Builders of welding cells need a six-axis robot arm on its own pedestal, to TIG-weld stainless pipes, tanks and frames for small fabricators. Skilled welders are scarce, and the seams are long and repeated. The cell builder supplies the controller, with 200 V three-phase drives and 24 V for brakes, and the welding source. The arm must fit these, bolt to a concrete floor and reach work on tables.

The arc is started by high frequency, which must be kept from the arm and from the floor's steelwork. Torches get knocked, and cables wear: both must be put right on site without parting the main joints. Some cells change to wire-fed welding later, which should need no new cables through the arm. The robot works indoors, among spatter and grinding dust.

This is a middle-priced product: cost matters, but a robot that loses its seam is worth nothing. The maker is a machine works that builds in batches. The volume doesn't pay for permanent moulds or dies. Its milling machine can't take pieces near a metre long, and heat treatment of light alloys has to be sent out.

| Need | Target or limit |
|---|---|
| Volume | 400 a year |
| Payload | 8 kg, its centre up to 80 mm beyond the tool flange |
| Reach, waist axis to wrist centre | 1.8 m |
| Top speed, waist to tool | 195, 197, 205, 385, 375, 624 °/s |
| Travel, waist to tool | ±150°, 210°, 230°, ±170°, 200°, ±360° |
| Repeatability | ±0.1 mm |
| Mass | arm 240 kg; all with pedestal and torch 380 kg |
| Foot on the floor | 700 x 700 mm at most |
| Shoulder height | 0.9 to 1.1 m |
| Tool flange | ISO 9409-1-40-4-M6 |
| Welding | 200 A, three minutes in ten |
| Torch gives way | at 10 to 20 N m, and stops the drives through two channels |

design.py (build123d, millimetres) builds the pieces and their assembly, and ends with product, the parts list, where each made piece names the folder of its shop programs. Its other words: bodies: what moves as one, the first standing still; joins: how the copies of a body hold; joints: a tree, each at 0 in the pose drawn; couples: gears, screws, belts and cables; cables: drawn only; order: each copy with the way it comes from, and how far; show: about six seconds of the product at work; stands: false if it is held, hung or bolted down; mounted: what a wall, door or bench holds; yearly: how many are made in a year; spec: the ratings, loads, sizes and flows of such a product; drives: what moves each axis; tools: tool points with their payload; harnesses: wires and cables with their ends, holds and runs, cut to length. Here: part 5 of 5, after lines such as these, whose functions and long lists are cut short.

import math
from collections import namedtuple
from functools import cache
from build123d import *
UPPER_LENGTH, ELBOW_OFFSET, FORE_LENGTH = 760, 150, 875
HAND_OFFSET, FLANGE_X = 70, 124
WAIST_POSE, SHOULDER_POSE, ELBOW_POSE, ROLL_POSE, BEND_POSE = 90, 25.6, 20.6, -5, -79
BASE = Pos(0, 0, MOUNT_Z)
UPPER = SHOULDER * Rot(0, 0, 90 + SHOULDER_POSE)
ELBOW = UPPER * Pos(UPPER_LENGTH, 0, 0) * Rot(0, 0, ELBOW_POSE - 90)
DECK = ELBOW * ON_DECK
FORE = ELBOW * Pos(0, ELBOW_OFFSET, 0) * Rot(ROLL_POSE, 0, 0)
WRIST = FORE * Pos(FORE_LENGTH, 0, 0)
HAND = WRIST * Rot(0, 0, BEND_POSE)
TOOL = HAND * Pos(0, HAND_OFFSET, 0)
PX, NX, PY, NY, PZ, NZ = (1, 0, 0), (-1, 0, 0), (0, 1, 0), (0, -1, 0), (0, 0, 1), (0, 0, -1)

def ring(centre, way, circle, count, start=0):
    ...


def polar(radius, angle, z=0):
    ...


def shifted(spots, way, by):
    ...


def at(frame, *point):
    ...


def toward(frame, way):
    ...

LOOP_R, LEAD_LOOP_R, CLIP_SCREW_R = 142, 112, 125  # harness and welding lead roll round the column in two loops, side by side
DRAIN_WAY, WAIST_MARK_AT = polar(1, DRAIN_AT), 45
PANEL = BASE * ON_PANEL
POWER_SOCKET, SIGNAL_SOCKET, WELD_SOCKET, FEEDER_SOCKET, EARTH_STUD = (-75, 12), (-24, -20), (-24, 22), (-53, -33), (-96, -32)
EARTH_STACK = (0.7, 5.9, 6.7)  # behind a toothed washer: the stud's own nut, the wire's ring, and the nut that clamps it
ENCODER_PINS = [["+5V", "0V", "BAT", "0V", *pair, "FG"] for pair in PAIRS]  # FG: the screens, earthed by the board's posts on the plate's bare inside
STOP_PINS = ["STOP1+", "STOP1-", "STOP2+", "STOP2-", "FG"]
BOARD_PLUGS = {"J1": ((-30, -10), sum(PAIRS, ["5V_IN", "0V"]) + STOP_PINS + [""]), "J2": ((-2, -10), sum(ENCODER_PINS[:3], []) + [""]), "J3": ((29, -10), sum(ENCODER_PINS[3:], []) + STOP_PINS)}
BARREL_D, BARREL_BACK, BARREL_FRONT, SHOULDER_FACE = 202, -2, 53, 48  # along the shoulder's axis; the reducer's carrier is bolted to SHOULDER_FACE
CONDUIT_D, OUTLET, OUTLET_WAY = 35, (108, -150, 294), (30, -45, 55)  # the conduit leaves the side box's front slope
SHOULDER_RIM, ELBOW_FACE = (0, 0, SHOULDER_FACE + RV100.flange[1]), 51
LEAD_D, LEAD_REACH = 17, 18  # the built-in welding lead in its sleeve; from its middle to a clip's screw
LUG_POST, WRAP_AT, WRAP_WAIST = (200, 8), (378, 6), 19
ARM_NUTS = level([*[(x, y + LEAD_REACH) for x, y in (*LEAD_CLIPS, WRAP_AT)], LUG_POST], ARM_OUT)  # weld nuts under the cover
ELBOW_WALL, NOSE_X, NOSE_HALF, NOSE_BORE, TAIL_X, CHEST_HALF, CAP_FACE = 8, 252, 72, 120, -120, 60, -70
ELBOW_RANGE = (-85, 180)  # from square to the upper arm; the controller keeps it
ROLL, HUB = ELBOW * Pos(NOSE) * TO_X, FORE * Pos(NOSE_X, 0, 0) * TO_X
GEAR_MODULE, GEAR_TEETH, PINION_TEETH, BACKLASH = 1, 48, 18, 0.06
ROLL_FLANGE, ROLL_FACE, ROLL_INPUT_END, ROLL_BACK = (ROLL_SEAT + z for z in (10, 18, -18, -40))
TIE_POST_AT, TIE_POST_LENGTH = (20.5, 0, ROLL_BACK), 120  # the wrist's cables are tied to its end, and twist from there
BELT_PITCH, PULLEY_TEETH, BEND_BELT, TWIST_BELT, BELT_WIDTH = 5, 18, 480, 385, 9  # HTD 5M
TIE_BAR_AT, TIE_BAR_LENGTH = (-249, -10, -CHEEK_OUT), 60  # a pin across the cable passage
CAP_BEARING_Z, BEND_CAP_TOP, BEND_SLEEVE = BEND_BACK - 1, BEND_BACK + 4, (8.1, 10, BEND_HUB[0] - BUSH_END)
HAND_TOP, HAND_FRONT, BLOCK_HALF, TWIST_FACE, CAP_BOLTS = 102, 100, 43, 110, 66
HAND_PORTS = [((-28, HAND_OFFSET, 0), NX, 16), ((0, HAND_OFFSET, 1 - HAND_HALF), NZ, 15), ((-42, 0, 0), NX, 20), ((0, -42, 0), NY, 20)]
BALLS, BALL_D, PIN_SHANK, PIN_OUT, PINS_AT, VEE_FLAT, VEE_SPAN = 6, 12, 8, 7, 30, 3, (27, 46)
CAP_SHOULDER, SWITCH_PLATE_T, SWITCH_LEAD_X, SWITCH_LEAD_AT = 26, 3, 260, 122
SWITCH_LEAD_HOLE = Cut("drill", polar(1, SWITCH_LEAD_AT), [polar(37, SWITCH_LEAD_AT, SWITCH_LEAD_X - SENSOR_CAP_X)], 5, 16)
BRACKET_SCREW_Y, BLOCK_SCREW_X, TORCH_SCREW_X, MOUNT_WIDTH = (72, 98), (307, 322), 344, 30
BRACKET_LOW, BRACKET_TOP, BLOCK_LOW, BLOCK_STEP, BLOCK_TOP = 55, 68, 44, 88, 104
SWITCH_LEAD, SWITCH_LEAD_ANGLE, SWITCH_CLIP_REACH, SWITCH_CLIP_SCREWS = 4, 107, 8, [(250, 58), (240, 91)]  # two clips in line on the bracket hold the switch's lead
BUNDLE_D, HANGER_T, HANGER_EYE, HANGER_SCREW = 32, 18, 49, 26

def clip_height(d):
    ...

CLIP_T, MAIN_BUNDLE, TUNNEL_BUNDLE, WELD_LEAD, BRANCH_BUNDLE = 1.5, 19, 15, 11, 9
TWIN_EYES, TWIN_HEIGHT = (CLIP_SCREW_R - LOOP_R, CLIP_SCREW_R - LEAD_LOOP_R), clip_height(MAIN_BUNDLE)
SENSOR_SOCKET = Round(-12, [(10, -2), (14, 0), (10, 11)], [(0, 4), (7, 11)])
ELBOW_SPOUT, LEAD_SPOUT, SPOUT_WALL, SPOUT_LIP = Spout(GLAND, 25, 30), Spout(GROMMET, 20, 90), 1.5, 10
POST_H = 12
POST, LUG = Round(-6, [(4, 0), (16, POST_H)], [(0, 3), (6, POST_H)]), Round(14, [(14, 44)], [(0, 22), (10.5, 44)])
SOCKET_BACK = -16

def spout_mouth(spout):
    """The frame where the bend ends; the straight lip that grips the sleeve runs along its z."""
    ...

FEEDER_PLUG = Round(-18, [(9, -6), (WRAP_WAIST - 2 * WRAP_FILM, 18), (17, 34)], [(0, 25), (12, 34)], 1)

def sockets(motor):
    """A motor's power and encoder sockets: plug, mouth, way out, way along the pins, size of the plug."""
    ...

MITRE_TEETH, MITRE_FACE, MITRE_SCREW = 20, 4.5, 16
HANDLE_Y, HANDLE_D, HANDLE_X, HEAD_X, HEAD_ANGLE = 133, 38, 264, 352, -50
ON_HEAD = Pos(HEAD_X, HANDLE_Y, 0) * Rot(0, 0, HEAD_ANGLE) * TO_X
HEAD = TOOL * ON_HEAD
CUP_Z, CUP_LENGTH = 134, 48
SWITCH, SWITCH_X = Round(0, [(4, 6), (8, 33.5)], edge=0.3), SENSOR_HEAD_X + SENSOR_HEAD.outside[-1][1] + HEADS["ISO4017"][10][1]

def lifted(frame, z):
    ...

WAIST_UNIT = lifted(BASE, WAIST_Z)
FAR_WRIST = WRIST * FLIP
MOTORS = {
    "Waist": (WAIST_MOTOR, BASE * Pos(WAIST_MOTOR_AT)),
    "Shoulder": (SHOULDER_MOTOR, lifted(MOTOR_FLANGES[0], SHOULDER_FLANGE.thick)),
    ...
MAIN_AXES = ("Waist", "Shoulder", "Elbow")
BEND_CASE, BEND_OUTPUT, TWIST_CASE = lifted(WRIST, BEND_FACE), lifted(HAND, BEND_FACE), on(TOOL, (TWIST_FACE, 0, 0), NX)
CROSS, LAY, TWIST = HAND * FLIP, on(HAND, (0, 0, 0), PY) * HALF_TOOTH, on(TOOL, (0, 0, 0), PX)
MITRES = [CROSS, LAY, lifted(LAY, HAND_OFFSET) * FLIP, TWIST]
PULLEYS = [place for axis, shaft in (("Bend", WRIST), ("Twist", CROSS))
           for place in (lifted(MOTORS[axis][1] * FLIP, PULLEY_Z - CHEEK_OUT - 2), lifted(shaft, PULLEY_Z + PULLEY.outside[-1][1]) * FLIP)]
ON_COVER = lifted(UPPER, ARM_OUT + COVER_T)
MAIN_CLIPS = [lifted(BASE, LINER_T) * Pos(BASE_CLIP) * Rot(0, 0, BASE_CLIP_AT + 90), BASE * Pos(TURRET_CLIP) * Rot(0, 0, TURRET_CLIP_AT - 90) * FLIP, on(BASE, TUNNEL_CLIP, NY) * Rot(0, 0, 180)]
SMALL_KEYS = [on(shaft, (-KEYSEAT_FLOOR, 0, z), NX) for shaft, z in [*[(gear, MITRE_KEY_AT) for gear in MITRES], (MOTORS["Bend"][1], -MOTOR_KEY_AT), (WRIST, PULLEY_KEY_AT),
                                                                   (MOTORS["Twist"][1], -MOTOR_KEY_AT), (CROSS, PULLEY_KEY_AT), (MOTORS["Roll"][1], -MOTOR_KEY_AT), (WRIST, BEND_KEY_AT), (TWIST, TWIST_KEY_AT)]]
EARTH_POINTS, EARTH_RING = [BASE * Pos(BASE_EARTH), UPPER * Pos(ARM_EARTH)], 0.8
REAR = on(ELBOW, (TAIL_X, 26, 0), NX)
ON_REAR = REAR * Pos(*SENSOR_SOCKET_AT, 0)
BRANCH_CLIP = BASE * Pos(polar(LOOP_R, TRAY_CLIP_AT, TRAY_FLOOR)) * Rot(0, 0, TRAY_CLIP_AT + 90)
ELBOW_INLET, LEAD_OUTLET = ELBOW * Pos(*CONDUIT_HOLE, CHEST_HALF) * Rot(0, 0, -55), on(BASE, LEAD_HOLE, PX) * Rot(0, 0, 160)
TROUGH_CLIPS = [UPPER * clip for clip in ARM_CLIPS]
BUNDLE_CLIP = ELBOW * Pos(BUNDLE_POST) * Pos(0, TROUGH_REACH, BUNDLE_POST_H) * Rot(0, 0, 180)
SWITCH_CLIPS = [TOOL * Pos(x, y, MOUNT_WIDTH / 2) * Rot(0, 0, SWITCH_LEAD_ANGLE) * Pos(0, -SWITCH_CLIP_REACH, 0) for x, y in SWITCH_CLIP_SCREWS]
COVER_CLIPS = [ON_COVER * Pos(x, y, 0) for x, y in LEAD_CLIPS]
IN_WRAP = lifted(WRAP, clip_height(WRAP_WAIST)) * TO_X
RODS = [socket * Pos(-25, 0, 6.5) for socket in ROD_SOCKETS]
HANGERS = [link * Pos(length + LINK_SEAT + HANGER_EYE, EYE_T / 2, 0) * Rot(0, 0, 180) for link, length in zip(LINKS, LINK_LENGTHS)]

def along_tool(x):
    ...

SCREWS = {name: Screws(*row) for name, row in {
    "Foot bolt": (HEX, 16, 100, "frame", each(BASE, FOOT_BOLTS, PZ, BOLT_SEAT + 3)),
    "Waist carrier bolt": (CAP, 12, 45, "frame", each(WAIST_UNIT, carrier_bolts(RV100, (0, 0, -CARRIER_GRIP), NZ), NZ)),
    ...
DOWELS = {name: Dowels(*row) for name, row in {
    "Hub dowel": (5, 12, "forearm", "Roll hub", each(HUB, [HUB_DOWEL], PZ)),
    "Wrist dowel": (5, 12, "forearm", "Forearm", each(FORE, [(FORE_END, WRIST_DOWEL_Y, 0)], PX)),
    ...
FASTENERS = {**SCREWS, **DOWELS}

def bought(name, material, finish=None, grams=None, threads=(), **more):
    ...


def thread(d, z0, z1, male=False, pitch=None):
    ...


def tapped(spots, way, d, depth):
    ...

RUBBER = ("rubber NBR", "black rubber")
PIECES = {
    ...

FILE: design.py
    "Plug wrap": bought("bag of bubble film", "foam", "#8cc4e0 plastic", 3, prop=True),
    "Conduit grommet": bought(f"conduit grommet {CONDUIT_D}", *RUBBER), "Elbow grommet": bought(f"angled conduit grommet {CONDUIT_D}", *RUBBER),
    "Lead grommet": bought(f"angled cable grommet {LEAD_D}", *RUBBER),
    "Lug post": bought("insulating post, M4 stud and M6 insert", "PA6-GF30", "black plastic", threads=[thread(4, 0, POST.start, True), thread(6, POST_H, 3)]),
    "Short link": bought("oval quick link, wire 3.5, gate 5, short", "steel", "zinc steel"), "Long link": bought("oval quick link, wire 3.5, gate 5, long", "steel", "zinc steel"),
    "Cable lug": bought("tubular cable lug 35 mm2", "brass"),
    "Tube seal": bought("shaft seal 20 x 32 x 7", *RUBBER),
    "Shaft bearing outer": {"bought": "BEARING 6000"}, "Shaft bearing inner": {"bought": "BEARING 6000"},  # these are sealed (2RS), with C3 play for their tight seats
    "Stub bearing outer": bought("ball bearing 6813-2RS, 65 x 85 x 10", "steel", None, 85), "Stub bearing inner": bought("ball bearing 6813-2RS, 65 x 85 x 10", "steel", None, 45),
    **{f"Roll bearing {side}": bought("crossed roller bearing RB 8016 UU, preloaded, 80 x 120 x 16", "steel", None, grams) for side, grams in (("outer", 430), ("inner", 270))},
    **{f"{place} bearing {side}": {"bought": f"BEARING {size}"} for place, size in (("Cap", 6800), ("Web", 688)) for side in ("outer", "inner")},
    "Bend sleeve": bought(f"spacer sleeve {BEND_SLEEVE[0]} x {BEND_SLEEVE[1]} x {BEND_SLEEVE[2]}", "steel"), "Shaft washer": bought("large washer 3.2 x 12 x 1", "steel", "zinc steel"),
    "Mitre gear": bought("bevel gear, module 1, 20 teeth, hardened and ground, with keyway", "steel", threads=tapped([(8, 0, MITRE_SCREW)], PX, 3, 4)),
    "Bend belt": bought(f"toothed belt HTD {BEND_BELT}-5M-{BELT_WIDTH}", "rubber CR", "black rubber"), "Twist belt": bought(f"toothed belt HTD {TWIST_BELT}-5M-{BELT_WIDTH}", "rubber CR", "black rubber"),
    "Collision switch": bought("plunger switch M8, IP67, with solder tags, two contacts normally closed, 24 V 0.1 A, opens at 0.2 of 6 mm stroke", "steel", None, 12, [thread(8, 6, 28, True)]), "Switch nut": {"bought": "ISO4035 M8"},
    "Torch body": bought("water-cooled machine TIG torch body 200 A", "copper", "black rubber", 520,
                         [*tapped(ring((TORCH_SCREW_X, BLOCK_TOP, 0), NY, 14, 2, 90), NY, 5, 15), *tapped([at(ON_HEAD, 0, 0, -34)], toward(ON_HEAD, NZ), 10, 14), *tapped([at(ON_HEAD, 0, 0, 122)], toward(ON_HEAD, PZ), 10, 14)]),
    "Back cap": bought("TIG back cap, long", "bakelite", "black plastic", 30, [thread(10, -34, -22, True)]),
    "Collet": bought("TIG spring collet 2.4", "copper", flexible=True), "Collet body": bought("TIG collet body 2.4", "copper", threads=[thread(10, 122, 110, True), thread(14, 148, 132, True, 1.5)]),
    "Cup gasket": bought("TIG cup gasket", "silicone", "white plastic"), "Electrode": bought("tungsten electrode 2.4 x 150", "tungsten", "steel", 13),
    "Gas cup": bought("TIG gas cup no. 7", "ceramic", "#e9a9c0 plastic", 32, [thread(14, 0, 12, pitch=1.5)]),
    "Spare cup": bought("spare TIG gas cup no. 7", "ceramic", "#e9a9c0 plastic", 32, prop=True), "Paper": bought("paper leaflet", "paper", "white paint", 3, prop=True),
}

def copies(*names):
    """ "Pin" is Pin-1, or all screws or dowels of that name; ("Pin", 2, 3) are Pin-2 and Pin-3."""
    rows = [name if isinstance(name, tuple) else (name, *range(1, len(FASTENERS[name].places) + 1 if name in FASTENERS else 2)) for name in names]
    return [name if name.startswith("@") else f"{name}-{k}" for name, *numbers in rows for k in numbers]


def case_of(axis):
    return f"{axis} motor", f"{axis} brake", f"{axis} encoder"


def wave_unit(axis):
    return f"{axis} circular spline", f"{axis} flexspline", f"{axis} wave generator"


SENSOR_PINS, WELD_NUTS = ("Sensor pin", *range(1, BALLS + 1)), ("Weld nut", *range(1, len(ARM_NUTS) + 1))
MOVING = {
    "frame": ["Floor plate", "Column", "Top plate", "Base", "Waist reducer carrier"],
    "turret": ["Turret", "Waist reducer case", "Shoulder reducer carrier", "Shoulder face O-ring", ("Diamond pin", 2), "Shoulder flange", *case_of("Waist"), *case_of("Shoulder"), "Large O-ring",
               ("Input seal", 1, 2), ("Grease nipple", 1, 2),
               ("Harness clip", 2), "Tunnel clip", "Tray clip", ("Bumper", 1, 2), "Side cover", "Tray cover", "Paper", ("Spare cup", 1, 2, 3), "Sling bracket", "Conduit grommet", "Lead grommet"],
    "upper arm": ["Upper arm", "Shoulder reducer case", "Elbow reducer case", ("Large O-ring", 2), "Elbow O-ring", ("Grease plug", 2), "Pipe plug", ("Earth washer", 3),
                  ("Trough clip", 1, 2), "Arm cover", WELD_NUTS, ("Lead clip", 1, 2, 3, 4), "Lug post", "Cable lug", "Wrap clip", "Plug wrap", "Feeder plug"],
    "elbow": ["Elbow housing", "Elbow reducer carrier", "Elbow face O-ring", ("Diamond pin", 3), "Elbow flange",
              ("Input seal", 3), ("Grease nipple", 3, 4), ("Pipe plug", 2), *case_of("Elbow"), *case_of("Roll"), "Motor cap", "Rear cover", "Deck cover", "Elbow grommet", "Roll case",
              "Roll circular spline", "Roll bearing outer", "Roll cap", "Tube seal", "Sensor socket", "Sensor socket nut", ("Rod pin", 1, 2),
              "Tie post", "Bundle post", "Bundle clip", "Carrier", ("Nut plate", 1, 2), "Front mount", "Rear mount", ("Rod socket", 1, 2), "Front rod", "Rear rod", "Short link", "Long link", ("Hanger", 1, 2), ("Hanger cap", 1, 2)],
    "forearm": ["Forearm", "Roll hub", "Roll spacer", "Roll bearing inner", "Wire tube", "Roll flexspline", "Wrist housing", "Tie bar", ("Wrist cover", 1, 2), ("Motor plate", 1, 2), *case_of("Bend"), *case_of("Twist"),
                "Bend circular spline", "Bend cap", "Cap bearing outer", "Stub bearing outer", "Bend belt", "Twist belt"],
    "hand": ["Hand", "Bend flexspline", "Bend stub", "Stub bearing inner", ("Shaft bearing outer", 1, 2, 3, 4, 5, 6), ("Snap ring", 1, 2, 3), ("Pipe plug", 3, 4, 5, 6), "End cap seal", "Bend bush", "Web bearing outer", "Twist circular spline", "Twist cap", "Flange seal"],
    "tool": ["Tool flange", "Twist flexspline", "Adapter", "Spacer", "Insulator", "Sensor foot", "Sensor seat", "Sensor head", SENSOR_PINS, "Sensor spring", "Torch holder", "Sensor cap",
             "Collision switch", "Switch plate", "Switch nut", ("Switch clip", 1, 2), "Torch bracket", "Torch block", "Block plate", "Torch body", "Back cap", "Collet", "Collet body", "Cup gasket", "Gas cup", "Electrode"],
    **{f"{axis.lower()} rotor": [f"{axis} rotor", f"{axis} input gear", ("Motor key", k), ("Seal washer", k)] for k, axis in enumerate(MAIN_AXES, 1)},
    "roll input": ["Roll wave generator", "Roll gear"],
    "roll rotor": ["Roll rotor", "Roll pinion", ("Hub key", 9)],
    "bend input": ["Bend wave generator", "Bend shaft", "Bend sleeve", "Cap bearing inner", "Web bearing inner", ("Pulley", 2), ("Pulley set screw", 2), ("Hub key", 6, 10)],
    "bend rotor": ["Bend rotor", "Pulley", "Pulley set screw", ("Hub key", 5)],
    "twist input": ["Twist wave generator", "Twist shaft", "Shaft washer", ("Mitre gear", 4), ("Mitre set screw", 4), ("Shaft bearing inner", 5, 6), ("Hub key", 4, 11)],
    "lay shaft": ["Lay shaft", ("Mitre gear", 2, 3), ("Mitre set screw", 2, 3), ("Shaft bearing inner", 3, 4), ("Hub key", 2, 3)],
    "cross shaft": ["Drive shaft", "Mitre gear", "Mitre set screw", ("Shaft bearing inner", 1, 2), ("Pulley", 4), ("Pulley set screw", 4), ("Hub key", 1, 8)],
    "twist rotor": ["Twist rotor", ("Pulley", 3), ("Pulley set screw", 3), ("Hub key", 7)],
}
BODIES = {body: copies(*names, *[name for name, s in FASTENERS.items() if s.body == body]) for body, names in MOVING.items()}
JOINS = [
    ["Column-1", "Floor plate-1", "weld"], ["Column-1", "Top plate-1", "weld"],  # MAG fillets all round
    *[[nut, "Arm cover-1", "weld"] for nut in copies(WELD_NUTS)],  # projection welds, before painting
    ["Input seal-1", "Turret-1", "press"], ["Input seal-2", "Turret-1", "press"], ["Input seal-3", "Elbow housing-1", "press"], ["Flange seal-1", "Twist cap-1", "press"], ["End cap seal-1", "Hand-1", "press"],
    ["Conduit grommet-1", "Turret-1", "press"], ["Elbow grommet-1", "Elbow housing-1", "press"], ["Lead grommet-1", "Turret-1", "press"],
    ["Wire tube-1", "Roll hub-1", "press"], ["Tube seal-1", "Roll case-1", "press"], ["Stop pin-1", "Base-1", "press"], ["Stop sleeve-1", "Stop pin-1", "press"], ["Glide tape-1", "Base-1", "glue"],
    ["Stub bearing inner-1", "Bend stub-1", "press"], *[[f"Snap ring-{k}", "Hand-1", "snap"] for k in (1, 2)], ["Snap ring-3", "Bend stub-1", "snap"], *[[f"Rod pin-{k}", f"Rod socket-{k}", "press"] for k in (1, 2)],
    *[[f"Diamond pin-{k}", seat, "press"] for k, seat in enumerate(copies("Base", "Turret", "Elbow housing"), 1)],
    *[[copy, f"{pin.pressed}-1", "press"] for name, pin in DOWELS.items() for copy in copies(name)],
    *[[f"Shaft bearing inner-{k}", shaft, "press"] for k, shaft in enumerate(copies(("Drive shaft", 1, 1), ("Lay shaft", 1, 1), ("Twist shaft", 1, 1)), 1)],
    ["Cap bearing inner-1", "Bend shaft-1", "press"], ["Bend bush-1", "Hand-1", "press"], ["Web bearing outer-1", "Bend bush-1", "press"],
    *[[f"Shaft bearing outer-{k}", "Bend stub-1" if k < 3 else "Hand-1", "press"] for k in range(1, 5)],
    ["Tie bar-1", "Wrist housing-1", "press"], *[[pin, "Sensor seat-1", "press"] for pin in copies(SENSOR_PINS)], ["Electrode-1", "Collet-1", "clamp"],
    ["Plug wrap-1", "Wrap clip-1", "clamp"],
    ["Short link-1", "Front rod-1", "linked"], ["Short link-1", "Hanger-1", "linked"], ["Long link-1", "Rear rod-1", "linked"], ["Long link-1", "Hanger-2", "linked"],
    ["Paper-1", "Tray cover-1", "rests"], *[[f"Spare cup-{k}", "Paper-1", "rests"] for k in (1, 2, 3)],
]


# ---------------------------------------------------------------- order of assembly
def put(frame, way, travel, *names):
    return {"put": copies(*names), "from": toward(frame, way), "travel": travel}


def edge_in(frame, way, travel, sides, name):
    """Copies that come in from the side, then along way. sides: their numbers, by the way that they come."""
    return [{"put": copies((name, *numbers)), "path": [toward(frame, Vector(way) * travel), toward(frame, Vector(side) * 400)]} for side, numbers in sides.items()]


def first(*names):
    return {"put": copies(*names)}


def tighten(name):
    return put(SCREWS[name].places[0], PZ, SCREWS[name].length + 1, name)


def press_in(name):
    return put(DOWELS[name].places[0], PZ, 2 * DOWELS[name].length, name)


def small_key(k):
    return put(SMALL_KEYS[k - 1], PZ, 3, ("Hub key", k))


def group(name, *steps):
    return {"group": name, "steps": list(steps)}


def main_motor(axis, k):
    motor, frame = MOTORS[axis]
    flange = [] if axis == "Waist" else [put(frame, PZ, 100, f"{axis} flange"), tighten(f"{axis} flange screw")]
    return [put(frame, PZ, 110, ("Input seal", k)), *flange,
            group(f"{axis} drive", first(*case_of(axis), f"{axis} rotor"), put(frame, PX, 20, ("Motor key", k)), put(frame, NZ, 60, f"{axis} input gear"),
                  put(frame, NZ, 10, ("Seal washer", k)), tighten(f"{axis} gear screw")),
            put(frame, PZ, 280, f"@{axis} drive"), tighten(f"{axis} motor screw")]


def bearing(frame, way, k):
    return put(frame, way, 40, ("Shaft bearing inner", k), ("Shaft bearing outer", k))


def mitre(k):
    return [small_key(k), put(MITRES[k - 1], NZ, 15, ("Mitre gear", k)), put(MITRES[k - 1], PX, 8, ("Mitre set screw", k))]


def pulley(k):
    return [put(PULLEYS[k - 1], PZ, 15, ("Pulley", k)), put(PULLEYS[k - 1], PX, 12, ("Pulley set screw", k))]


def wrist_motor(axis, k, side):
    return [group(f"{axis} drive", first(*case_of(axis), f"{axis} rotor"), small_key(2 * k + 3), put(side, PZ, 25, ("Motor plate", k)), tighten(f"{axis} motor screw"), *pulley(2 * k - 1)),
            group(f"{axis} pulley", first(("Pulley", 2 * k)), pulley(2 * k)[1]),  # its set screw is only started here, and tightened in place between the belt's strands
            put(side, PZ, 110, f"@{axis} drive"), put(side, PZ, 15, f"{axis} belt"), put(side, PZ, 15, f"@{axis} pulley"), tighten(f"{axis} plate screw")]


FOUR, SIX, FEET = (1, 2, 3, 4), (1, 2, 3, 4, 5, 6), {NX: (1, 4), PX: (2, 3)}
ORDER = [
    first("Floor plate"), put(BASE, PZ, 50, "Column"), put(BASE, PZ, 50, "Top plate"),
    put(BASE, PZ, 60, ("Anchor", *SIX)), put(BASE, PZ, 40, ("Anchor washer", *SIX)), put(BASE, PZ, 40, ("Anchor nut", *SIX)), put(BASE, PZ, 30, ("Insulating pad", *FOUR)),
    group("waist reducer", first("Waist reducer case", "Waist reducer carrier"), put(BASE, PZ, 50, "Large O-ring")),
    group("base", first("Base"), {"put": copies("Glide tape"), "in_place": "wound"}, put(BASE, PZ, 170, "Loop liner"), put(BASE, PZ, 170, "Harness clip"), tighten("Base clip screw"),
          put(BASE, PZ, 170, ("Earth washer", 2)), tighten("Base earth screw"), put(BASE, DRAIN_WAY, 110, "Drain pipe"), put(BASE, DRAIN_WAY, 15, "Grease plug"),
          put(BASE, PZ, 100, "Stop pin"), put(BASE, PZ, 40, "Stop sleeve"), put(BASE, PZ, 20, "Waist face O-ring"), put(BASE, PZ, 30, "Diamond pin")),
    group("waist", first("Turret"), put(BASE, NZ, 90, "@waist reducer"), tighten("Waist case screw"), put(BASE, NZ, 40, ("Harness clip", 2)), tighten("Skirt clip screw"),
          put(BASE, NZ, 60, "@base"), tighten("Waist carrier bolt")),
    put(BASE, PZ, 50, "@waist"), *edge_in(BASE, PZ, 10, FEET, "Foot washer"), *edge_in(BASE, PZ, 104, FEET, "Foot bolt"), *edge_in(BASE, NZ, 60, FEET, "Insulating bush"),
    *edge_in(BASE, NZ, 40, {NX: (5, 8), PX: (6, 7)}, "Foot washer"), *edge_in(BASE, NZ, 40, FEET, "Foot nut"),
    put(BASE, NY, 80, "Tunnel clip"), tighten("Tunnel clip screw"), put(BASE, PZ, 80, "Tray clip"), tighten("Tray clip screw"), put(BASE, OUTLET_WAY, 20, "Conduit grommet"), put(BASE, PX, 30, "Lead grommet"),
    put(BASE, PZ, 25, ("Bumper", 2), "Grease nipple"), put(BASE, PX, 30, "Bumper", ("Grease nipple", 2)), put(BASE, PZ, 100, "Sling bracket"), tighten("Sling bolt"),
    group("shoulder reducer", first("Shoulder reducer case", "Shoulder reducer carrier"), put(UPPER, PZ, 50, ("Large O-ring", 2))),
    group("elbow reducer", first("Elbow reducer case", "Elbow reducer carrier"), put(UPPER, PZ, 50, "Elbow O-ring")),
    group("upper arm", first("Upper arm"), put(UPPER, NZ, 50, "@shoulder reducer"), tighten("Shoulder case screw"), put(UPPER, NZ, 50, "@elbow reducer"), tighten("Elbow case screw"),
          put(UPPER, PZ, 60, ("Grease plug", 2), "Pipe plug", ("Trough clip", 1, 2), ("Earth washer", 3)), tighten("Trough clip screw"), tighten("Arm earth screw")),
    put(UPPER, PZ, 60, "Shoulder face O-ring", ("Diamond pin", 2)), put(UPPER, PZ, 160, "@upper arm"), tighten("Shoulder carrier bolt"), *main_motor("Shoulder", 2), *main_motor("Waist", 1),
    group("elbow housing", first("Elbow housing"), put(ELBOW, PZ, 70, "Elbow face O-ring", ("Diamond pin", 3), "Elbow grommet"), put(ELBOW, NY, 30, ("Grease nipple", 3))),
    put(ELBOW, NZ, 80, "@elbow housing"), tighten("Elbow carrier bolt"), *main_motor("Elbow", 3),
    group("Roll drive", first(*case_of("Roll"), "Roll rotor"), small_key(9), put(ROLL, PZ, 25, "Roll pinion"), tighten("Pinion set screw")),
    group("roll unit", first(*wave_unit("Roll")), put(ROLL, NZ, 10, "Roll gear"), tighten("Roll gear screw")),
    group("roll cartridge", first("Roll case"), put(ROLL, PZ, 50, "Tube seal"), put(ROLL, NZ, 30, "@Roll drive"), tighten("Roll motor screw"), put(ROLL, NZ, 10, "Tie post"),
          put(ROLL, PZ, 70, "@roll unit"), tighten("Roll unit screw"), put(ROLL, PZ, 25, "Roll spacer"), put(ROLL, PZ, 20, "Roll bearing inner", "Roll bearing outer")),
    put(ROLL, PZ, 185, "@roll cartridge"), put(ROLL, PZ, 15, "Roll cap"), tighten("Roll case screw"), put(ROLL, PX, 30, ("Grease nipple", 4)), put(ROLL, PY, 30, ("Pipe plug", 2)),
    group("roll hub", first("Roll hub"), press_in("Hub dowel"), put(ROLL, NZ, 40, "Wire tube")), put(ROLL, PZ, 95, "@roll hub"), tighten("Roll hub screw"),
    group("forearm", first("Forearm"), press_in("Wrist dowel")), put(FORE, PX, 20, "@forearm"), *edge_in(FORE, PX, 22, {NZ: (1, 2, 5, 6), PZ: (3, 4, 7, 8)}, "Forearm screw"),
    group("cross shaft", first("Drive shaft"), bearing(CROSS, NZ, 1), bearing(CROSS, PZ, 2), *mitre(1), small_key(8), put(CROSS, PZ, 50, "Bend stub"), put(CROSS, NZ, 20, ("Snap ring", 3)),
          put(CROSS, NZ, 45, "Stub bearing inner", "Stub bearing outer")),
    group("lay shaft", first("Lay shaft"), bearing(LAY, NZ, 3), bearing(LAY, PZ, 4), *mitre(2), *mitre(3)),
    group("twist shaft", first("Twist shaft"), bearing(TWIST, NZ, 5), bearing(TWIST, PZ, 6), *mitre(4), small_key(11)),
    group("tool flange", first("Tool flange"), press_in("Flange dowel"), put(TOOL, NX, 15, "Twist dowel")),
    group("twist cap", first("Twist cap"), put(TOOL, NX, 25, "Flange seal")),
    group("bend shaft", first("Bend shaft"), put(WRIST, PZ, 25, "Cap bearing inner", "Cap bearing outer"), small_key(6), small_key(10)),
    group("bend unit", first(*wave_unit("Bend")), put(WRIST, PZ, 45, "@bend shaft"), put(WRIST, PZ, 25, "Bend cap"), tighten("Bend unit screw"), put(WRIST, NZ, 30, "Bend sleeve")),
    group("hand", first("Hand"), put(HAND, PZ, 20, "Bend bush"), put(HAND, PZ, 20, "Web bearing inner", "Web bearing outer")),
    group("wrist", first("Wrist housing"), put(WRIST, NZ, 65, "Tie bar"), put(WRIST, PX, 120, "@hand"), put(WRIST, PZ, 40, "@bend unit"), tighten("Bend cap screw"), tighten("Bend output screw"),
          put(LAY, PZ, 100, "@lay shaft"), put(LAY, PZ, 60, "Snap ring"), put(LAY, PZ, 15, "End cap seal"), put(CROSS, PZ, 50, "@cross shaft"), tighten("Stub screw"),
          put(TWIST, PZ, 100, "@twist shaft"), put(TWIST, PZ, 30, ("Snap ring", 2)), put(TOOL, PX, 60, *wave_unit("Twist")), tighten("Twist unit screw"), put(TOOL, PX, 20, "Shaft washer"), tighten("Twist shaft screw"),
          put(TOOL, PX, 10, "@tool flange"), tighten("Flange screw"), put(TOOL, PX, 30, "@twist cap"), tighten("Twist cap screw"),
          *[put(HAND, way, 12, ("Pipe plug", k)) for k, (_, way, _) in enumerate(HAND_PORTS, 3)]),
    put(FORE, PX, 20, "@wrist"), *edge_in(FORE, NX, 21, {PZ: (1, 2), NZ: (3, 4)}, "Wrist screw"), *wrist_motor("Twist", 2, FAR_WRIST), *wrist_motor("Bend", 1, WRIST),
    group("panel", first("Connector plate"), put(PANEL, NZ, 35, "Power socket", "Signal socket", "Welding socket", "Feeder socket"), put(PANEL, PZ, 30, "Large lock nut", "Feeder socket nut", ("Small lock nut", 1, 2)),
          tighten("Earth stud"), put(PANEL, NZ, 25, "Earth washer"), put(PANEL, NZ, 25, "Earth nut"), put(PANEL, NZ, 25, ("Earth nut", 2)),
          put(PANEL, NZ, 10, ("Standoff", *FOUR)), tighten("Standoff screw"), put(PANEL, NZ, 20, "Encoder board"), tighten("Board screw")),
    put(PANEL, PZ, 10, "Panel gasket"), put(PANEL, PZ, 45, "@panel"), tighten("Panel screw"), put(BASE, PY, 40, "Connector hood"), tighten("Hood screw"),
    group("arm cover", first("Arm cover"), put(UPPER, NZ, 10, WELD_NUTS)),
    put(BASE, NY, 10, "Side cover"), tighten("Side cover screw"), put(BASE, PZ, 10, "Tray cover"), tighten("Tray cover screw"),
    put(UPPER, PZ, 10, "@arm cover"), tighten("Arm cover screw"), put(UPPER, PZ, 10, ("Lead clip", *FOUR), "Lug post"), put(UPPER, PZ, 40, "Feeder plug"),
    {"put": copies("Plug wrap"), "in_place": "wound"}, {"put": copies("Wrap clip"), "in_place": "opened"},
    tighten("Lead clip screw"), put(UPPER, PZ, 10, "Cable lug"), tighten("Lug screw"),
    group("rear cover", first("Rear cover"), put(REAR, NZ, 15, "Sensor socket"), put(REAR, PZ, 15, "Sensor socket nut")),
    put(ELBOW, NZ, 80, "Motor cap"), tighten("Motor cap screw"), put(ELBOW, NX, 20, "@rear cover"), tighten("Rear cover screw"), tighten("Near chest screw"), tighten("Far chest screw"),
    put(WRIST, PZ, 30, "Wrist cover"), tighten("Near cover screw"), put(WRIST, NZ, 30, ("Wrist cover", 2)), tighten("Far cover screw"),
    group("carrier", first("Carrier"), put(DECK, NY, 60, ("Nut plate", 1, 2)), put(DECK, PY, 10, "Front mount", "Rear mount"), put(DECK, PY, 10, ("Rod socket", 1, 2)), tighten("Mount screw")),
    put(DECK, PY, 10, "Deck cover"), put(DECK, PY, 10, "@carrier"), tighten("Carrier bolt"), put(ELBOW, PZ, 200, "Bundle post"), put(ELBOW, PZ, 200, "Bundle clip"), tighten("Bundle clip screw"),
    put(RODS[0], PX, 55, "Front rod"), put(RODS[1], PX, 55, "Rear rod"), put(ELBOW, PZ, 40, ("Rod pin", 1, 2)), tighten("Rod screw"),
    put(ELBOW, PZ, 100, ("Hanger", 1, 2)), {"put": copies("Short link", "Long link"), "in_place": "opened"},
    put(TOOL, PX, 15, "Adapter"), tighten("Adapter screw"), put(TOOL, PX, 10, "Spacer"), put(TOOL, PX, 10, "Insulator"), tighten("Insulator screw"),
    group("sensor foot", first("Sensor foot"), press_in("Head dowel")), put(TOOL, PX, 10, "@sensor foot"), tighten("Sensor foot screw"),
    group("holder", first("Sensor seat"), put(TOOL, PX, 10, SENSOR_PINS), put(TOOL, PX, 30, "Torch holder"), tighten("Sensor seat screw"), press_in("Bracket dowel")),
    put(TOOL, PX, 20, "@holder"), put(TOOL, PX, 30, "Sensor head"), tighten("Sensor head screw"),
    group("switch", first("Switch plate"), put(TOOL, PX, 30, "Collision switch"), put(TOOL, NX, 25, "Switch nut")),
    put(TOOL, PX, 20, "Sensor spring"), put(TOOL, PX, 30, "@switch"), put(TOOL, PX, 40, "Sensor cap"), tighten("Sensor cap screw"),
    group("bracket", first("Torch bracket"), press_in("Block dowel")), group("block", first("Torch block"), press_in("Torch dowel")),
    put(TOOL, PX, 40, "@bracket"), tighten("Bracket screw"), put(TOOL, PY, 30, "@block"), put(TOOL, PY, 30, "Block plate"), tighten("Block screw"),
    put(TOOL, PY, 30, "Torch body"), tighten("Torch screw"), put(TOOL, PZ, 20, ("Switch clip", 1, 2)), tighten("Switch clip screw"),
    put(HEAD, PZ, 20, "Collet body"), put(HEAD, PZ, 30, "Cup gasket"), put(HEAD, PZ, 20, "Gas cup"), put(HEAD, NZ, 180, "Collet"), put(HEAD, NZ, 230, "Electrode"), put(HEAD, NZ, 140, "Back cap"),
    put(HANGERS[0], NY, 20, "Hanger cap"), tighten("Front hanger screw"), put(HANGERS[1], NY, 20, ("Hanger cap", 2)), tighten("Rear hanger screw"),
    put(BASE, PZ, 10, "Paper"), put(BASE, PZ, 10, ("Spare cup", 1, 2, 3)),
]


# ---------------------------------------------------------------- wiring
# The controller stands in a cabinet of its own, and its cables end at the four sockets in the base.
# Rails: 200 V three-phase from six amplifiers (8, 14, 6, 1.5, 1.1, 1.1 A; three times that at peak, but the shoulder's is set to 33 A, which holds its peak at 2,290 N m) and 24 V, 3 A for the brakes, by the power socket;
#   5 V, 0.5 A for the encoders, by the signal socket and the encoder board's fuse; 3.6 V from that board's cell for their turn counts.
# Each motor has U, V, W, PE and a brake pair to its amplifier; each encoder three screened pairs to the board, and a twisted pair on to the servo board.
# The screens have their own pins and net, FG. Base and upper arm have earth wires from the stud; the other castings are earthed by their motors' bare flanges.
# The stop buttons and the collision switch open the cabinet's contactors: the drives lose their supply, and the brakes close by spring. The switch's two channels
#   run screened to a socket on the elbow, inside the arm to the board, and out by the signal socket. The lead is soldered to the switch, and has a sealed M8 plug at the elbow and two clips on the torch's bracket.
# The built-in welding lead and wire feeder's lead are a harness of their own, and end unused on the upper arm; the TIG torch has its own bundle from the welder, with current, argon and cooling water.
def clip_hold(copy, frame, d):
    return {"by": copy, "at": at(frame, 0, 0, clip_height(d)), "along": toward(frame, PX)}


def spout_hold(copy, frame, spout):
    return point_on(frame * spout_mouth(spout), (0, 0, SPOUT_LIP / 2), PZ, by=copy)


def twin_holds(eye):
    clips = zip(("base", "skirt", "tunnel"), copies(("Harness clip", 1, 2), "Tunnel clip"), MAIN_CLIPS)
    return {name: point_on(frame, (0, TWIN_EYES[eye], TWIN_HEIGHT), PX, by=copy) for name, copy, frame in clips}


def point_on(frame, point, way, **words):
    return {**words, "at": at(frame, *point), "along": toward(frame, way)}


def end_on(copy, by, frame, point, way, **words):
    return {"on": copy, "by": by, "at": at(frame, *point), "out": toward(frame, way), **words}


def via(frame, *points):
    return [at(frame, *p) for p in points]


def motor_plug(axis, which):
    motor, frame = MOTORS[axis]
    plug, mouth, out, row, _ = sockets(motor)[which]
    return end_on(f"{axis} {('motor', 'encoder')[which]}-1", plug, frame, mouth, out, row=toward(frame, row), keyed="by its marked sleeve and the length of its branch")


def solder_cups(copy, spot, rings):
    """A panel socket's back: rings of (circle, count) round its middle."""
    cups = [cup for circle, count in rings for cup in ring((*spot, SOCKET_BACK), NZ, circle, count)]
    return end_on(copy, "solder", PANEL, (*spot, SOCKET_BACK), NZ, pins={str(k): at(PANEL, *cup) for k, cup in enumerate(cups, 1)})


MOTOR_WIRES = {"Waist": (16, 8, 0.8), "Shoulder": (14, 14, 0.8), "Elbow": (18, 6, 0.4), "Roll": (22, 1.5, 0.3), "Bend": (22, 1.1, 0.3), "Twist": (22, 1.1, 0.3)}  # AWG, amps, the brake's amps
CORE_COLOURS = ("red", "black", "orange", "grey", "blue", "violet", "green")


IN_A_ROW, M23_INSERT = range(1, 7), (1, 2, 6, 3, 4, 5)  # the pins of U, V, W, PE and the brake; the M23 insert's third place is its leading earth contact


def motor_wires(k, start, first, end, pins=IN_A_ROW):
    """The six wires of motor k, from pin first of one end onward to these pins of the other."""
    gauge, amps, brake = list(MOTOR_WIRES.values())[k - 1]
    wires = [(f"U{k}", gauge, "red", amps), (f"V{k}", gauge, "white", amps), (f"W{k}", gauge, "black", amps), ("PE", gauge, "green-yellow", 0),
             (f"BRAKE{k}+", 22, "yellow", brake), (f"BRAKE{k}-", 22, "brown", brake)]
    return [[net, f"{start}.{first + n}", f"{end}.{pins[n]}", f"AWG{size} PTFE {colour}", load] for n, (net, size, colour, load) in enumerate(wires)]


def screened(nets, start, first, end, last, amps=0.08):
    """Twisted pairs; the last net is the screen's drain wire."""
    cores = [[net, str(first + n), str(last + n), colour, amps] for n, (net, colour) in enumerate(zip(nets, CORE_COLOURS[-len(nets):]))]
    return {"kind": f"{len(nets) // 2}x2x0.14 screened twisted-pair robot cable", "d": 4, "from": start, "to": end, "cores": cores}


def wrist_plugs(way, other):
    """The two plug pairs under the deck cover, at which the wrist's harness comes off."""
    return {name: {"by": plug, "body": "elbow", "at": at(ELBOW, 30, 108, z), "out": toward(ELBOW, way), "row": toward(ELBOW, PX), "mates": f"{other}.{name}"}
            for name, plug, z in (("wrist power", "Micro-Fit 2x6", -10), ("wrist signal", "Micro-Fit 2x7", 6))}


def feeder_pair(way, other):
    """The plug pair in the side box, from which the wire feeder's lead goes on with the welding lead."""
    return {"by": "Micro-Fit 2x2", "body": "turret", "at": at(BASE, 40, -164, 256), "out": way, "row": PZ, "mates": f"{other}.side box"}


def feeder_lead(start, end):
    cores = [[net, str(k), str(k), colour, 2] for k, (net, colour) in enumerate(zip(("FEED+", "FEED-", "VALVE+", "VALVE-"), CORE_COLOURS), 1)]
    return {"kind": "4x0.5 robot cable", "d": 5, "from": start, "to": end, "cores": cores}


def waist_loop(radius):
    return via(BASE, *[polar(radius, angle, z) for angle, z in WAIST_LOOP])


def covered(cover, *run, **words):
    return {"via": list(run), "cover": cover, **words}


ARM_SLEEVE, LEAD_SLEEVE, TORCH_SLEEVE = (f"sleeve {d - 1}" for d in (CONDUIT_D, LEAD_D, BUNDLE_D))  # smooth and soft; the wires lie loose in them
WELDING_CABLE = "35 mm2 flex black"
WAIST_LOOP = [(10, 37), (-18, 43), (-40, 80), (-45, 116), (-40, 152), (-18, 189), (10, 196), (45, 196), (80, 196), (115, 196)]  # angle, height; taped, the loop is stiff enough to carry its upper strand
# To change the harness, both clips of that loop are reached through the connector box, with the waist turned to bring the upper one near.
# The slack in the connector box lets the plate come out by 150 to change the cell, with the power off: a capacitor keeps the turn counts for half an hour.
ARM_HARNESS = {
    "name": "Arm", "after": "Wrist screw-3",
    "ends": {"power": solder_cups("Power socket-1", POWER_SOCKET, ((40, 18), (26, 12), (13, 6), (0, 1))),
             "earth": end_on("Earth stud-1", "ring M6", PANEL, (*EARTH_STUD, -EARTH_STACK[1]), PX, row=toward(PANEL, NZ)),
             "base earth": end_on("Base earth screw-1", "ring M6", EARTH_POINTS[0], (0, 0, EARTH_STACK[0]), PY, row=PZ),
             "arm earth": end_on("Arm earth screw-1", "ring M6", EARTH_POINTS[1], (0, 0, EARTH_STACK[0]), PX, row=toward(UPPER, PZ)),
             "stop": end_on("Sensor socket-1", "solder", ON_REAR, (0, 0, SENSOR_SOCKET.start), NZ, pitch=1.5), **wrist_plugs(NY, "Wrist"),
             "feeder": solder_cups("Feeder socket-1", FEEDER_SOCKET, ((5, 4),)), "side box": feeder_pair(NX, "Weld"),
             **{ref: {"board": "Encoder board-1", "ref": ref} for ref in ("J2", "J3")},
             **{f"{part} {k}": motor_plug(axis, which) for k, axis in enumerate((*MAIN_AXES, "Roll"), 1) for which, part in enumerate(("motor", "encoder"))}},
    "holds": {"box": point_on(BASE, (38, 188, 45), (0.55, -0.83, -0.1)), **twin_holds(0),
              "tray": point_on(BASE, (-132, 10, 252), (0.1, 1, 0.4)), "branch": clip_hold("Tray clip-1", BRANCH_CLIP, BRANCH_BUNDLE),
              "outlet": point_on(BASE, OUTLET, OUTLET_WAY, by="Conduit grommet-1"),
              **{f"trough {k}": clip_hold(f"Trough clip-{k}", clip, CONDUIT_D) for k, clip in enumerate(TROUGH_CLIPS, 1)},
              "inlet": spout_hold("Elbow grommet-1", ELBOW_INLET, ELBOW_SPOUT), "chest": point_on(ELBOW, (158, 54, 10), NX)},
    "runs": [
        covered("ties", "power", 290, *via(BASE, (-92, 240, 72), (-95, 190, 100), (-58, 185, 105), (-52, 240, 95), (-10, 240, 60)), "box"),
        ["earth", 290, *via(BASE, (-50, 275, 112), (10, 255, 115), (60, 245, 95), (20, 235, 60)), "box"], ["base earth", 150, *via(BASE, (-33, 195, 38), (0, 222, 45)), "box"],
        covered("ties", "J2", 250, *via(BASE, (55, 245, 100), (85, 205, 100), (85, 215, 55), (30, 240, 45)), "box"),
        covered("ties", "J3", 260, *via(BASE, (92, 245, 90), (100, 195, 75), (75, 205, 40), (30, 235, 40)), "box"),
        covered("tape", "box", 135, "base", 860, *waist_loop(LOOP_R), "skirt", 285, *via(BASE, (-141, 0, 198), (-126, -55, 216), (-98, -105, 250)), "tunnel"),
        ["skirt", 168, *via(BASE, (-132, 24, 197), (-136, -8, 222)), "tray"],
        covered("sleeve", "tray", 115, *via(BASE, (-110, 30, 280), (-85, 12, 296)), "motor 1"), covered("sleeve", "tray", 250, *via(BASE, (-118, 42, 285), (-132, 25, 380), (-132, 8, 430)), "encoder 1"),
        covered("sleeve", "tray", 190, *via(BASE, (-112, 85, 244), (-78, 120, 239)), "branch"),
        covered("sleeve", "branch", 334, *via(BASE, (50, 115, 245), (85, 65, 320), (87, 35, 395)), "motor 2"), ["branch", 268, *via(BASE, (20, 142, 260), (14, 190, 380)), "encoder 2"],
        ["feeder", 240, *via(BASE, (-45, 250, 116), (10, 225, 100), (10, 225, 62)), "box"], ["tunnel", 85, "side box"],
        covered("sleeve", "tunnel", 170, *via(BASE, (50, -128, 246)), "outlet"),
        covered(ARM_SLEEVE, "outlet", 400, *via(UPPER, (-75, 50, 195), (-35, -5, 220), (35, -25, 205), (100, -8, 175), (150, 14, 153)), "trough 1", 446, *via(UPPER, (410, 47, 144), (590, 38, 144)), "trough 2",
                385, *via(ELBOW, (-10, -55, 150), (60, -38, 170), (135, -32, 165), (185, 0, 130)), "inlet"),
        ["inlet", 88, "chest"], ["chest", 150, *via(ELBOW, (80, 25, -20)), "motor 3"], ["chest", 215, *via(ELBOW, (85, 5, -20), (48, -12, -65)), "encoder 3"],
        ["chest", 115, *via(ELBOW, (118, 64, 22), (105, 92, 30)), "motor 4"], ["chest", 175, *via(ELBOW, (100, 58, 24), (62, 78, 24), (52, 102, 23)), "encoder 4"],
        ["chest", 152, *via(ELBOW, (62, 60, -12)), "wrist power"], ["chest", 148, *via(ELBOW, (62, 62, 0)), "wrist signal"],
        ["chest", 360, *via(ELBOW, (95, 72, -28), (20, 100, -25), (-45, 95, -15), (-70, 50, 0)), "stop"], ["trough 1", 130, *via(UPPER, (270, 30, 135), (290, 48, 130)), "arm earth"],
    ],
    "wires": [*[wire for k in FOUR for wire in motor_wires(k, "power", 6 * k - 5, f"motor {k}", M23_INSERT if k < 3 else IN_A_ROW)],
              *motor_wires(5, "power", 25, "wrist power"), *motor_wires(6, "power", 31, "wrist power", range(7, 13)),
              ["PE", "power.37", "earth.1", "AWG14 green-yellow", 0], ["PE", "earth.1", "base earth.1", "AWG14 green-yellow", 0], ["PE", "base earth.1", "arm earth.1", "AWG18 PTFE green-yellow", 0]],
    "cables": [*[screened(ENCODER_PINS[k - 1], "J2", 7 * k - 6, f"encoder {k}", 1) for k in (1, 2, 3)], screened(ENCODER_PINS[3], "J3", 1, "encoder 4", 1),
               screened(ENCODER_PINS[4], "J3", 8, "wrist signal", 1), screened(ENCODER_PINS[5], "J3", 15, "wrist signal", 8), screened(STOP_PINS, "J3", 22, "stop", 1, 0.02),
               feeder_lead("feeder", "side box")],
}
WRIST_HARNESS = {
    "name": "Wrist", "after": "Wrist screw-3",
    "ends": {**wrist_plugs(PY, "Arm"), **{f"{part} {k}": motor_plug(axis, which) for k, axis in ((5, "Bend"), (6, "Twist")) for which, part in enumerate(("motor", "encoder"))}},
    "holds": {"post": point_on(ELBOW, (NOSE_X + ROLL_BACK - TIE_POST_LENGTH + 6, ELBOW_OFFSET, -9.5), PX, tie="Tie post-1"), "wrist": point_on(WRIST, (TIE_BAR_AT[0], 0, 0), PX, tie="Tie bar-1", after="Twist cap screw-1")},
    "runs": [
        ["wrist power", 80, "post"], ["wrist signal", 80, "post"], covered("sleeve", "post", 567, *via(FORE, (188, 0, 0), (290, 0, 0)), "wrist"),
        ["wrist", 75, "motor 5"], ["wrist", 82, *via(WRIST, (-212, 20, -8)), "encoder 5"], ["wrist", 110, *via(WRIST, (-215, -24, -8)), "motor 6"], ["wrist", 135, *via(WRIST, (-212, -24, 4), (-170, -24, 7)), "encoder 6"],
    ],
    "wires": [*motor_wires(5, "wrist power", 1, "motor 5"), *motor_wires(6, "wrist power", 7, "motor 6")],
    "cables": [screened(ENCODER_PINS[4], "wrist signal", 1, "encoder 5", 1), screened(ENCODER_PINS[5], "wrist signal", 8, "encoder 6", 1)],
}
WELD_HARNESS = {
    "name": "Weld", "after": "Wrist screw-3",
    "ends": {"welding": solder_cups("Welding socket-1", WELD_SOCKET, ((0, 1),)), "lug": end_on("Cable lug-1", "solder", ON_COVER, (LUG_POST[0] + 22, LUG_POST[1], POST_H + 3), PX),
             "side box": feeder_pair(PX, "Arm"), "plug": end_on("Feeder plug-1", "mould", IN_WRAP, (0, 0, FEEDER_PLUG.start), NZ)},
    "holds": {**twin_holds(1), "lead outlet": spout_hold("Lead grommet-1", LEAD_OUTLET, LEAD_SPOUT),
              **{f"lead {k}": clip_hold(f"Lead clip-{k}", clip, LEAD_D) for k, clip in enumerate(COVER_CLIPS, 1)}},
    "runs": [
        covered("tape", "welding", 400, *via(BASE, (-45, 240, 38), (-98, 205, 36), (-92, 135, 36), (-40, 106, 36), (20, 110, 36)), "base", 700, *waist_loop(LEAD_LOOP_R), "skirt",
                245, *via(BASE, (-116, 0, 197), (-106, -55, 212), (-84, -108, 230)), "tunnel", 215, *via(BASE, (50, -143, 233), (110, -148, 238), (134, -147, 238), (150, -155, 241)), "lead outlet"),
        covered(LEAD_SLEEVE, "lead outlet", 420, *via(UPPER, (-130, 55, 240), (-55, 20, 275), (50, 15, 255), (125, 32, 205)), "lead 1"),
        covered(LEAD_SLEEVE, "lead 1", 261, *via(UPPER, (230, 42, 180), (294, 50, 180), (378, 52, 180), (425, 54, 180)), "lead 2", 206, *via(UPPER, (480, 54, 180), (560, 42, 180), (625, 23, 180)), "lead 3",
                525, *via(UPPER, (680, 22, 181), (708, 40, 184), (706, 72, 187), (677, 98, 188), (627, 108, 188), (561, 92, 192), (503, 68, 200), (450, 52, 202), (378, 38, 197), (325, 28, 182)), "lead 4", dressed=True),
        ["lead 4", 78, "lug"], ["side box", 135, "lead outlet"], ["lead 1", 185, *via(UPPER, (285, 10, 174), (325, 4, 183)), "plug"],
    ],
    "wires": [["WELD", "welding.1", "lug.1", WELDING_CABLE, 0]],
    "cables": [feeder_lead("side box", "plug")],
}
SIGNAL_HARNESS = {
    "name": "Signal", "after": "Board screw-1",
    "ends": {"socket": solder_cups("Signal socket-1", SIGNAL_SOCKET, ((16, 12), (8, 6), (0, 1))), "J1": {"board": "Encoder board-1", "ref": "J1"}},
    "runs": [covered("twisted", "socket", 100, *via(BASE, (-4, 255, 78)), "J1")],
    "wires": [[net, f"socket.{pin}", f"J1.{pin}", f"AWG24 PTFE {CORE_COLOURS[pin - 1 if pin < 3 else 5 - pin % 2]}", 0.5 if pin < 3 else 0.02] for pin, net in enumerate(BOARD_PLUGS["J1"][1], 1) if net],
}
BUNDLE_TAIL = 20  # the robot's part of the bundle ends so far past the rear hanger's middle

# The switch's lead is drawn through the hole of the loose sensor cap and soldered on the bench, before the cap is screwed on
TORCH_HARNESS = {
    "name": "Torch", "after": "Back cap-1",
    "ends": {"welder": {"by": "open", "body": "elbow", "at": at(HANGERS[1], 0, 0, BUNDLE_TAIL), "out": toward(HANGERS[1], NZ)}, "torch": end_on("Torch body-1", "mould", TOOL, (HANDLE_X, HANDLE_Y, 0), NX),
             "stop": end_on("Sensor socket-1", "M8 5", ON_REAR, (0, 0, SENSOR_SOCKET.outside[-1][1]), PZ),
             "switch": end_on("Collision switch-1", "solder", along_tool(SWITCH_LEAD_X), polar(SWITCH.outside[-1][0] / 2, SWITCH_LEAD_AT), SWITCH_LEAD_HOLE.way, pitch=1.2, after="Switch nut-1")},
    "holds": {"front": point_on(HANGERS[0], (0, 0, 0), PZ, by="Hanger-1"), "rear": point_on(HANGERS[1], (0, 0, 0), PZ, by="Hanger-2"), "side": clip_hold("Bundle clip-1", BUNDLE_CLIP, BUNDLE_D),
              "fork": point_on(TOOL, (HANDLE_X - 10, HANDLE_Y, 0), PX), **{f"clip {k}": clip_hold(f"Switch clip-{k}", clip, SWITCH_LEAD) for k, clip in enumerate(SWITCH_CLIPS, 1)}},
    "runs": [covered(TORCH_SLEEVE, "welder", BUNDLE_TAIL, "rear", 532, *via(ELBOW, (-455, 298, 27), (-371, 177, 42), (-316, 117, 55), (-237, 88, 72)), "side",
                     672, *via(ELBOW, (-34, 96, 87), (91, 158, 88), (229, 271, 72), (376, 369, 32)), "front",
                     1235, *via(ELBOW, (632, 342, -46), (790, 348, -166), (947, 358, -285), (1051, 317, -356), (1128, 234, -320), (1182, 179, -195), (1173, 99, -60)), "fork", 10, "torch"),
             ["stop", 190, *via(ELBOW, (-200, 72, 20), (-180, 76, 62)), "side"],
             ["fork", 47, "clip 2", 35, "clip 1", 62, "switch"]],
    "wires": [["TORCH", "welder.1", "torch.1", "50 mm2 flex black", 110]],  # 200 A for three minutes in ten
    "cables": [*3 * [{"kind": "black rubber hose 13x6", "d": 13, "from": "welder", "to": "torch"}], screened(STOP_PINS, "stop", 1, "switch", 1, 0.02)],  # argon, water and its return
}
HARNESSES = [ARM_HARNESS, WRIST_HARNESS, WELD_HARNESS, SIGNAL_HARNESS, TORCH_HARNESS]
# Past the rear hanger the bundle hangs in a loop, rises to a support that a long, soft spring hangs from the cell's roof, and drops to the welder.
# The spring gives as the arm moves, and the cell's zone limits keep the arm within this loop's reach. Loop and spring belong to the cell, and are only drawn
SUPPORT, ROOF_Z = (-330, 1380, 2040), 2700
SUPPLY_LOOP = [["elbow", at(HANGERS[1], 0, 0, BUNDLE_TAIL), toward(HANGERS[1], PZ)], ["elbow", (-812, 35, 1480), (0.25, 0.55, -0.8)], ["frame", (-705, 470, 1115), (0.3, 0.8, -0.55)],
               ["frame", (-560, 830, 940), (0.4, 0.9, 0)], ["frame", (-385, 1265, 1345), (0.2, 0.4, 0.9)], ["frame", shifted([SUPPORT], (-5, -40, -70), 1)[0], PZ], ["frame", SUPPORT, PY],
               ["frame", shifted([SUPPORT], (5, 40, -70), 1)[0], NZ], ["frame", (-335, 1410, 320), NZ], ["frame", (-470, 1410, BUNDLE_D / 2), NX]]
CABLES = [{"d": BUNDLE_D, "finish": "black rubber", "through": SUPPLY_LOOP},
          {"d": 12, "finish": "blackened steel", "through": [["frame", SUPPORT, PZ], ["frame", (*SUPPORT[:2], ROOF_Z), PZ]]}]


# ---------------------------------------------------------------- the product
def hinge(name, body, moves, frame, way, span=None):
    return {"name": name, "type": "hinge", "on": body, "moves": moves, "at": at(frame, 0, 0, 0), "axis": toward(frame, way), **({"range": span} if span else {})}


def reducer(follows, drive, ratio, *between):
    return {"follows": follows, "drive": drive, "ratio": ratio, "between": copies(*between), "unit": True}


def drive(axis, rated, peak, speed, **more):
    return {"joint": axis.lower(), "by": copies(f"{axis} motor", f"{axis} rotor"), "rated": rated, "peak": peak, "speed": speed, "brake": True, **more}


def pose(seconds, *angles, **more):
    return {"move": {axis.lower(): angle for axis, angle in zip(MOTORS, angles)}, "seconds": seconds, **more}


product = {
    "name": "Six-axis TIG welding robot on a pedestal",
    "yearly": 400,
    "pieces": PIECES,
    "bodies": BODIES,
    "joins": JOINS,
    "joints": [
        hinge("waist", "frame", "turret", WAIST_UNIT, PZ, [-170 - WAIST_POSE, 170 - WAIST_POSE]),
        hinge("shoulder", "turret", "upper arm", lifted(UPPER, SHOULDER_FACE), PZ, [-155 - SHOULDER_POSE, 90 - SHOULDER_POSE]),
        hinge("elbow", "upper arm", "elbow", lifted(ELBOW, ELBOW_FACE), PZ, [end - ELBOW_POSE for end in ELBOW_RANGE]),
        hinge("roll", "elbow", "forearm", ROLL, PZ, [-190 - ROLL_POSE, 190 - ROLL_POSE]),
        hinge("bend", "forearm", "hand", WRIST, PZ, [-140 - BEND_POSE, 100 - BEND_POSE]),
        hinge("twist", "hand", "tool", along_tool(TWIST_FACE), PZ, [-400, 400]),
        *[hinge(f"{axis.lower()} rotor", body, f"{axis.lower()} rotor", MOTORS[axis][1], PZ if axis == "Waist" else NZ)
          for axis, body in zip(MOTORS, ("turret", "turret", "elbow", "elbow", "forearm", "forearm"))],
        hinge("roll input", "elbow", "roll input", ROLL, PZ),
        hinge("bend input", "forearm", "bend input", BEND_CASE, PZ),
        hinge("twist input", "hand", "twist input", TWIST, PZ),
        hinge("lay shaft", "hand", "lay shaft", LAY, PZ),
        hinge("cross shaft", "hand", "cross shaft", CROSS, PZ),
    ],
    "couples": [
        reducer("waist rotor", "waist", -141, "Waist input gear", "Waist reducer carrier"),
        reducer("shoulder rotor", "shoulder", -140, "Shoulder input gear", "Shoulder reducer case"),
        reducer("elbow rotor", "elbow", 140, "Elbow input gear", "Elbow reducer carrier"),
        reducer("roll input", "roll", -30, "Roll wave generator", "Roll flexspline"),
        {"follows": "roll rotor", "drive": "roll input", "ratio": -GEAR_TEETH / PINION_TEETH, "between": ["Roll pinion-1", "Roll gear-1"]},
        reducer("bend input", "bend", -100, "Bend wave generator", "Bend flexspline"),
        {"follows": "bend rotor", "drive": "bend input", "between": ["Pulley-1", "Pulley-2"], "belt": "Bend belt-1"},
        reducer("twist input", "twist", -50, "Twist wave generator", "Twist flexspline"),
        {"follows": "lay shaft", "drive": "twist input", "ratio": 1, "between": ["Mitre gear-3", "Mitre gear-4"]},
        {"follows": "cross shaft", "drive": "lay shaft", "ratio": -1, "between": ["Mitre gear-1", "Mitre gear-2"]},
        {"follows": "twist rotor", "drive": "cross shaft", "between": ["Pulley-3", "Pulley-4"], "belt": "Twist belt-1"},  # this rotor also turns once with each turn of the bend
    ],
    "drives": [drive("Waist", 570, 1700, 195), drive("Shoulder", 975, 2290, 197), drive("Elbow", 380, 1020, 205),
               drive("Roll", 26, 50, 385), drive("Bend", 22, 54, 375), drive("Twist", 7, 23, 624, **{"with": "bend"})],
    "tools": [{"on": "Tool flange-1", "at": at(TOOL, FLANGE_X, 0, 0), "payload_kg": 8}],
    "harnesses": HARNESSES,
    "cables": CABLES,
    "order": ORDER,
    "show": [
        pose(1.5, -11.2, -16.1, -76, 25, 98.2, 7.1), pose(0.4, -9.8, -27.3, -78.3, 25, 110.6, 12.3),
        pose(0.6, -5.4, -26.8, -82.1, 12.5, 117, 16, steady=True), pose(0.6, -1.8, -28.4, -83.6, 0, 123.5, 16.7, steady=True),
        pose(0.6, 1.3, -31.4, -82.5, -12.5, 128.9, 15.2, steady=True), pose(0.6, 4.5, -35.2, -78.9, -25, 131.8, 12.8, steady=True),
        pose(0.4, 6.2, -21.1, -78.2, -25, 117.3, 21.8), pose(1.5, 0, 0, 0, 0, 0, 0),
    ],
    "stands": False,
    "mounted": copies("Floor plate", ("Anchor", *SIX)),
    "spec": {"grams": 216000 + 115000 + 8000,  # the arm's 216 kg, with the pedestal and the torch's dress as estimated
             "loads": [{"on": "Tool flange-1", "newtons": 240, "way": NZ}],  # the payload at three times its weight
             "flows": [{"of": "argon", "bar": 0.2, "in": at(TOOL, HANDLE_X + 3, HANDLE_Y, 0), "out": at(HEAD, 3.5, 0, CUP_Z + CUP_LENGTH - 3)}]},
}
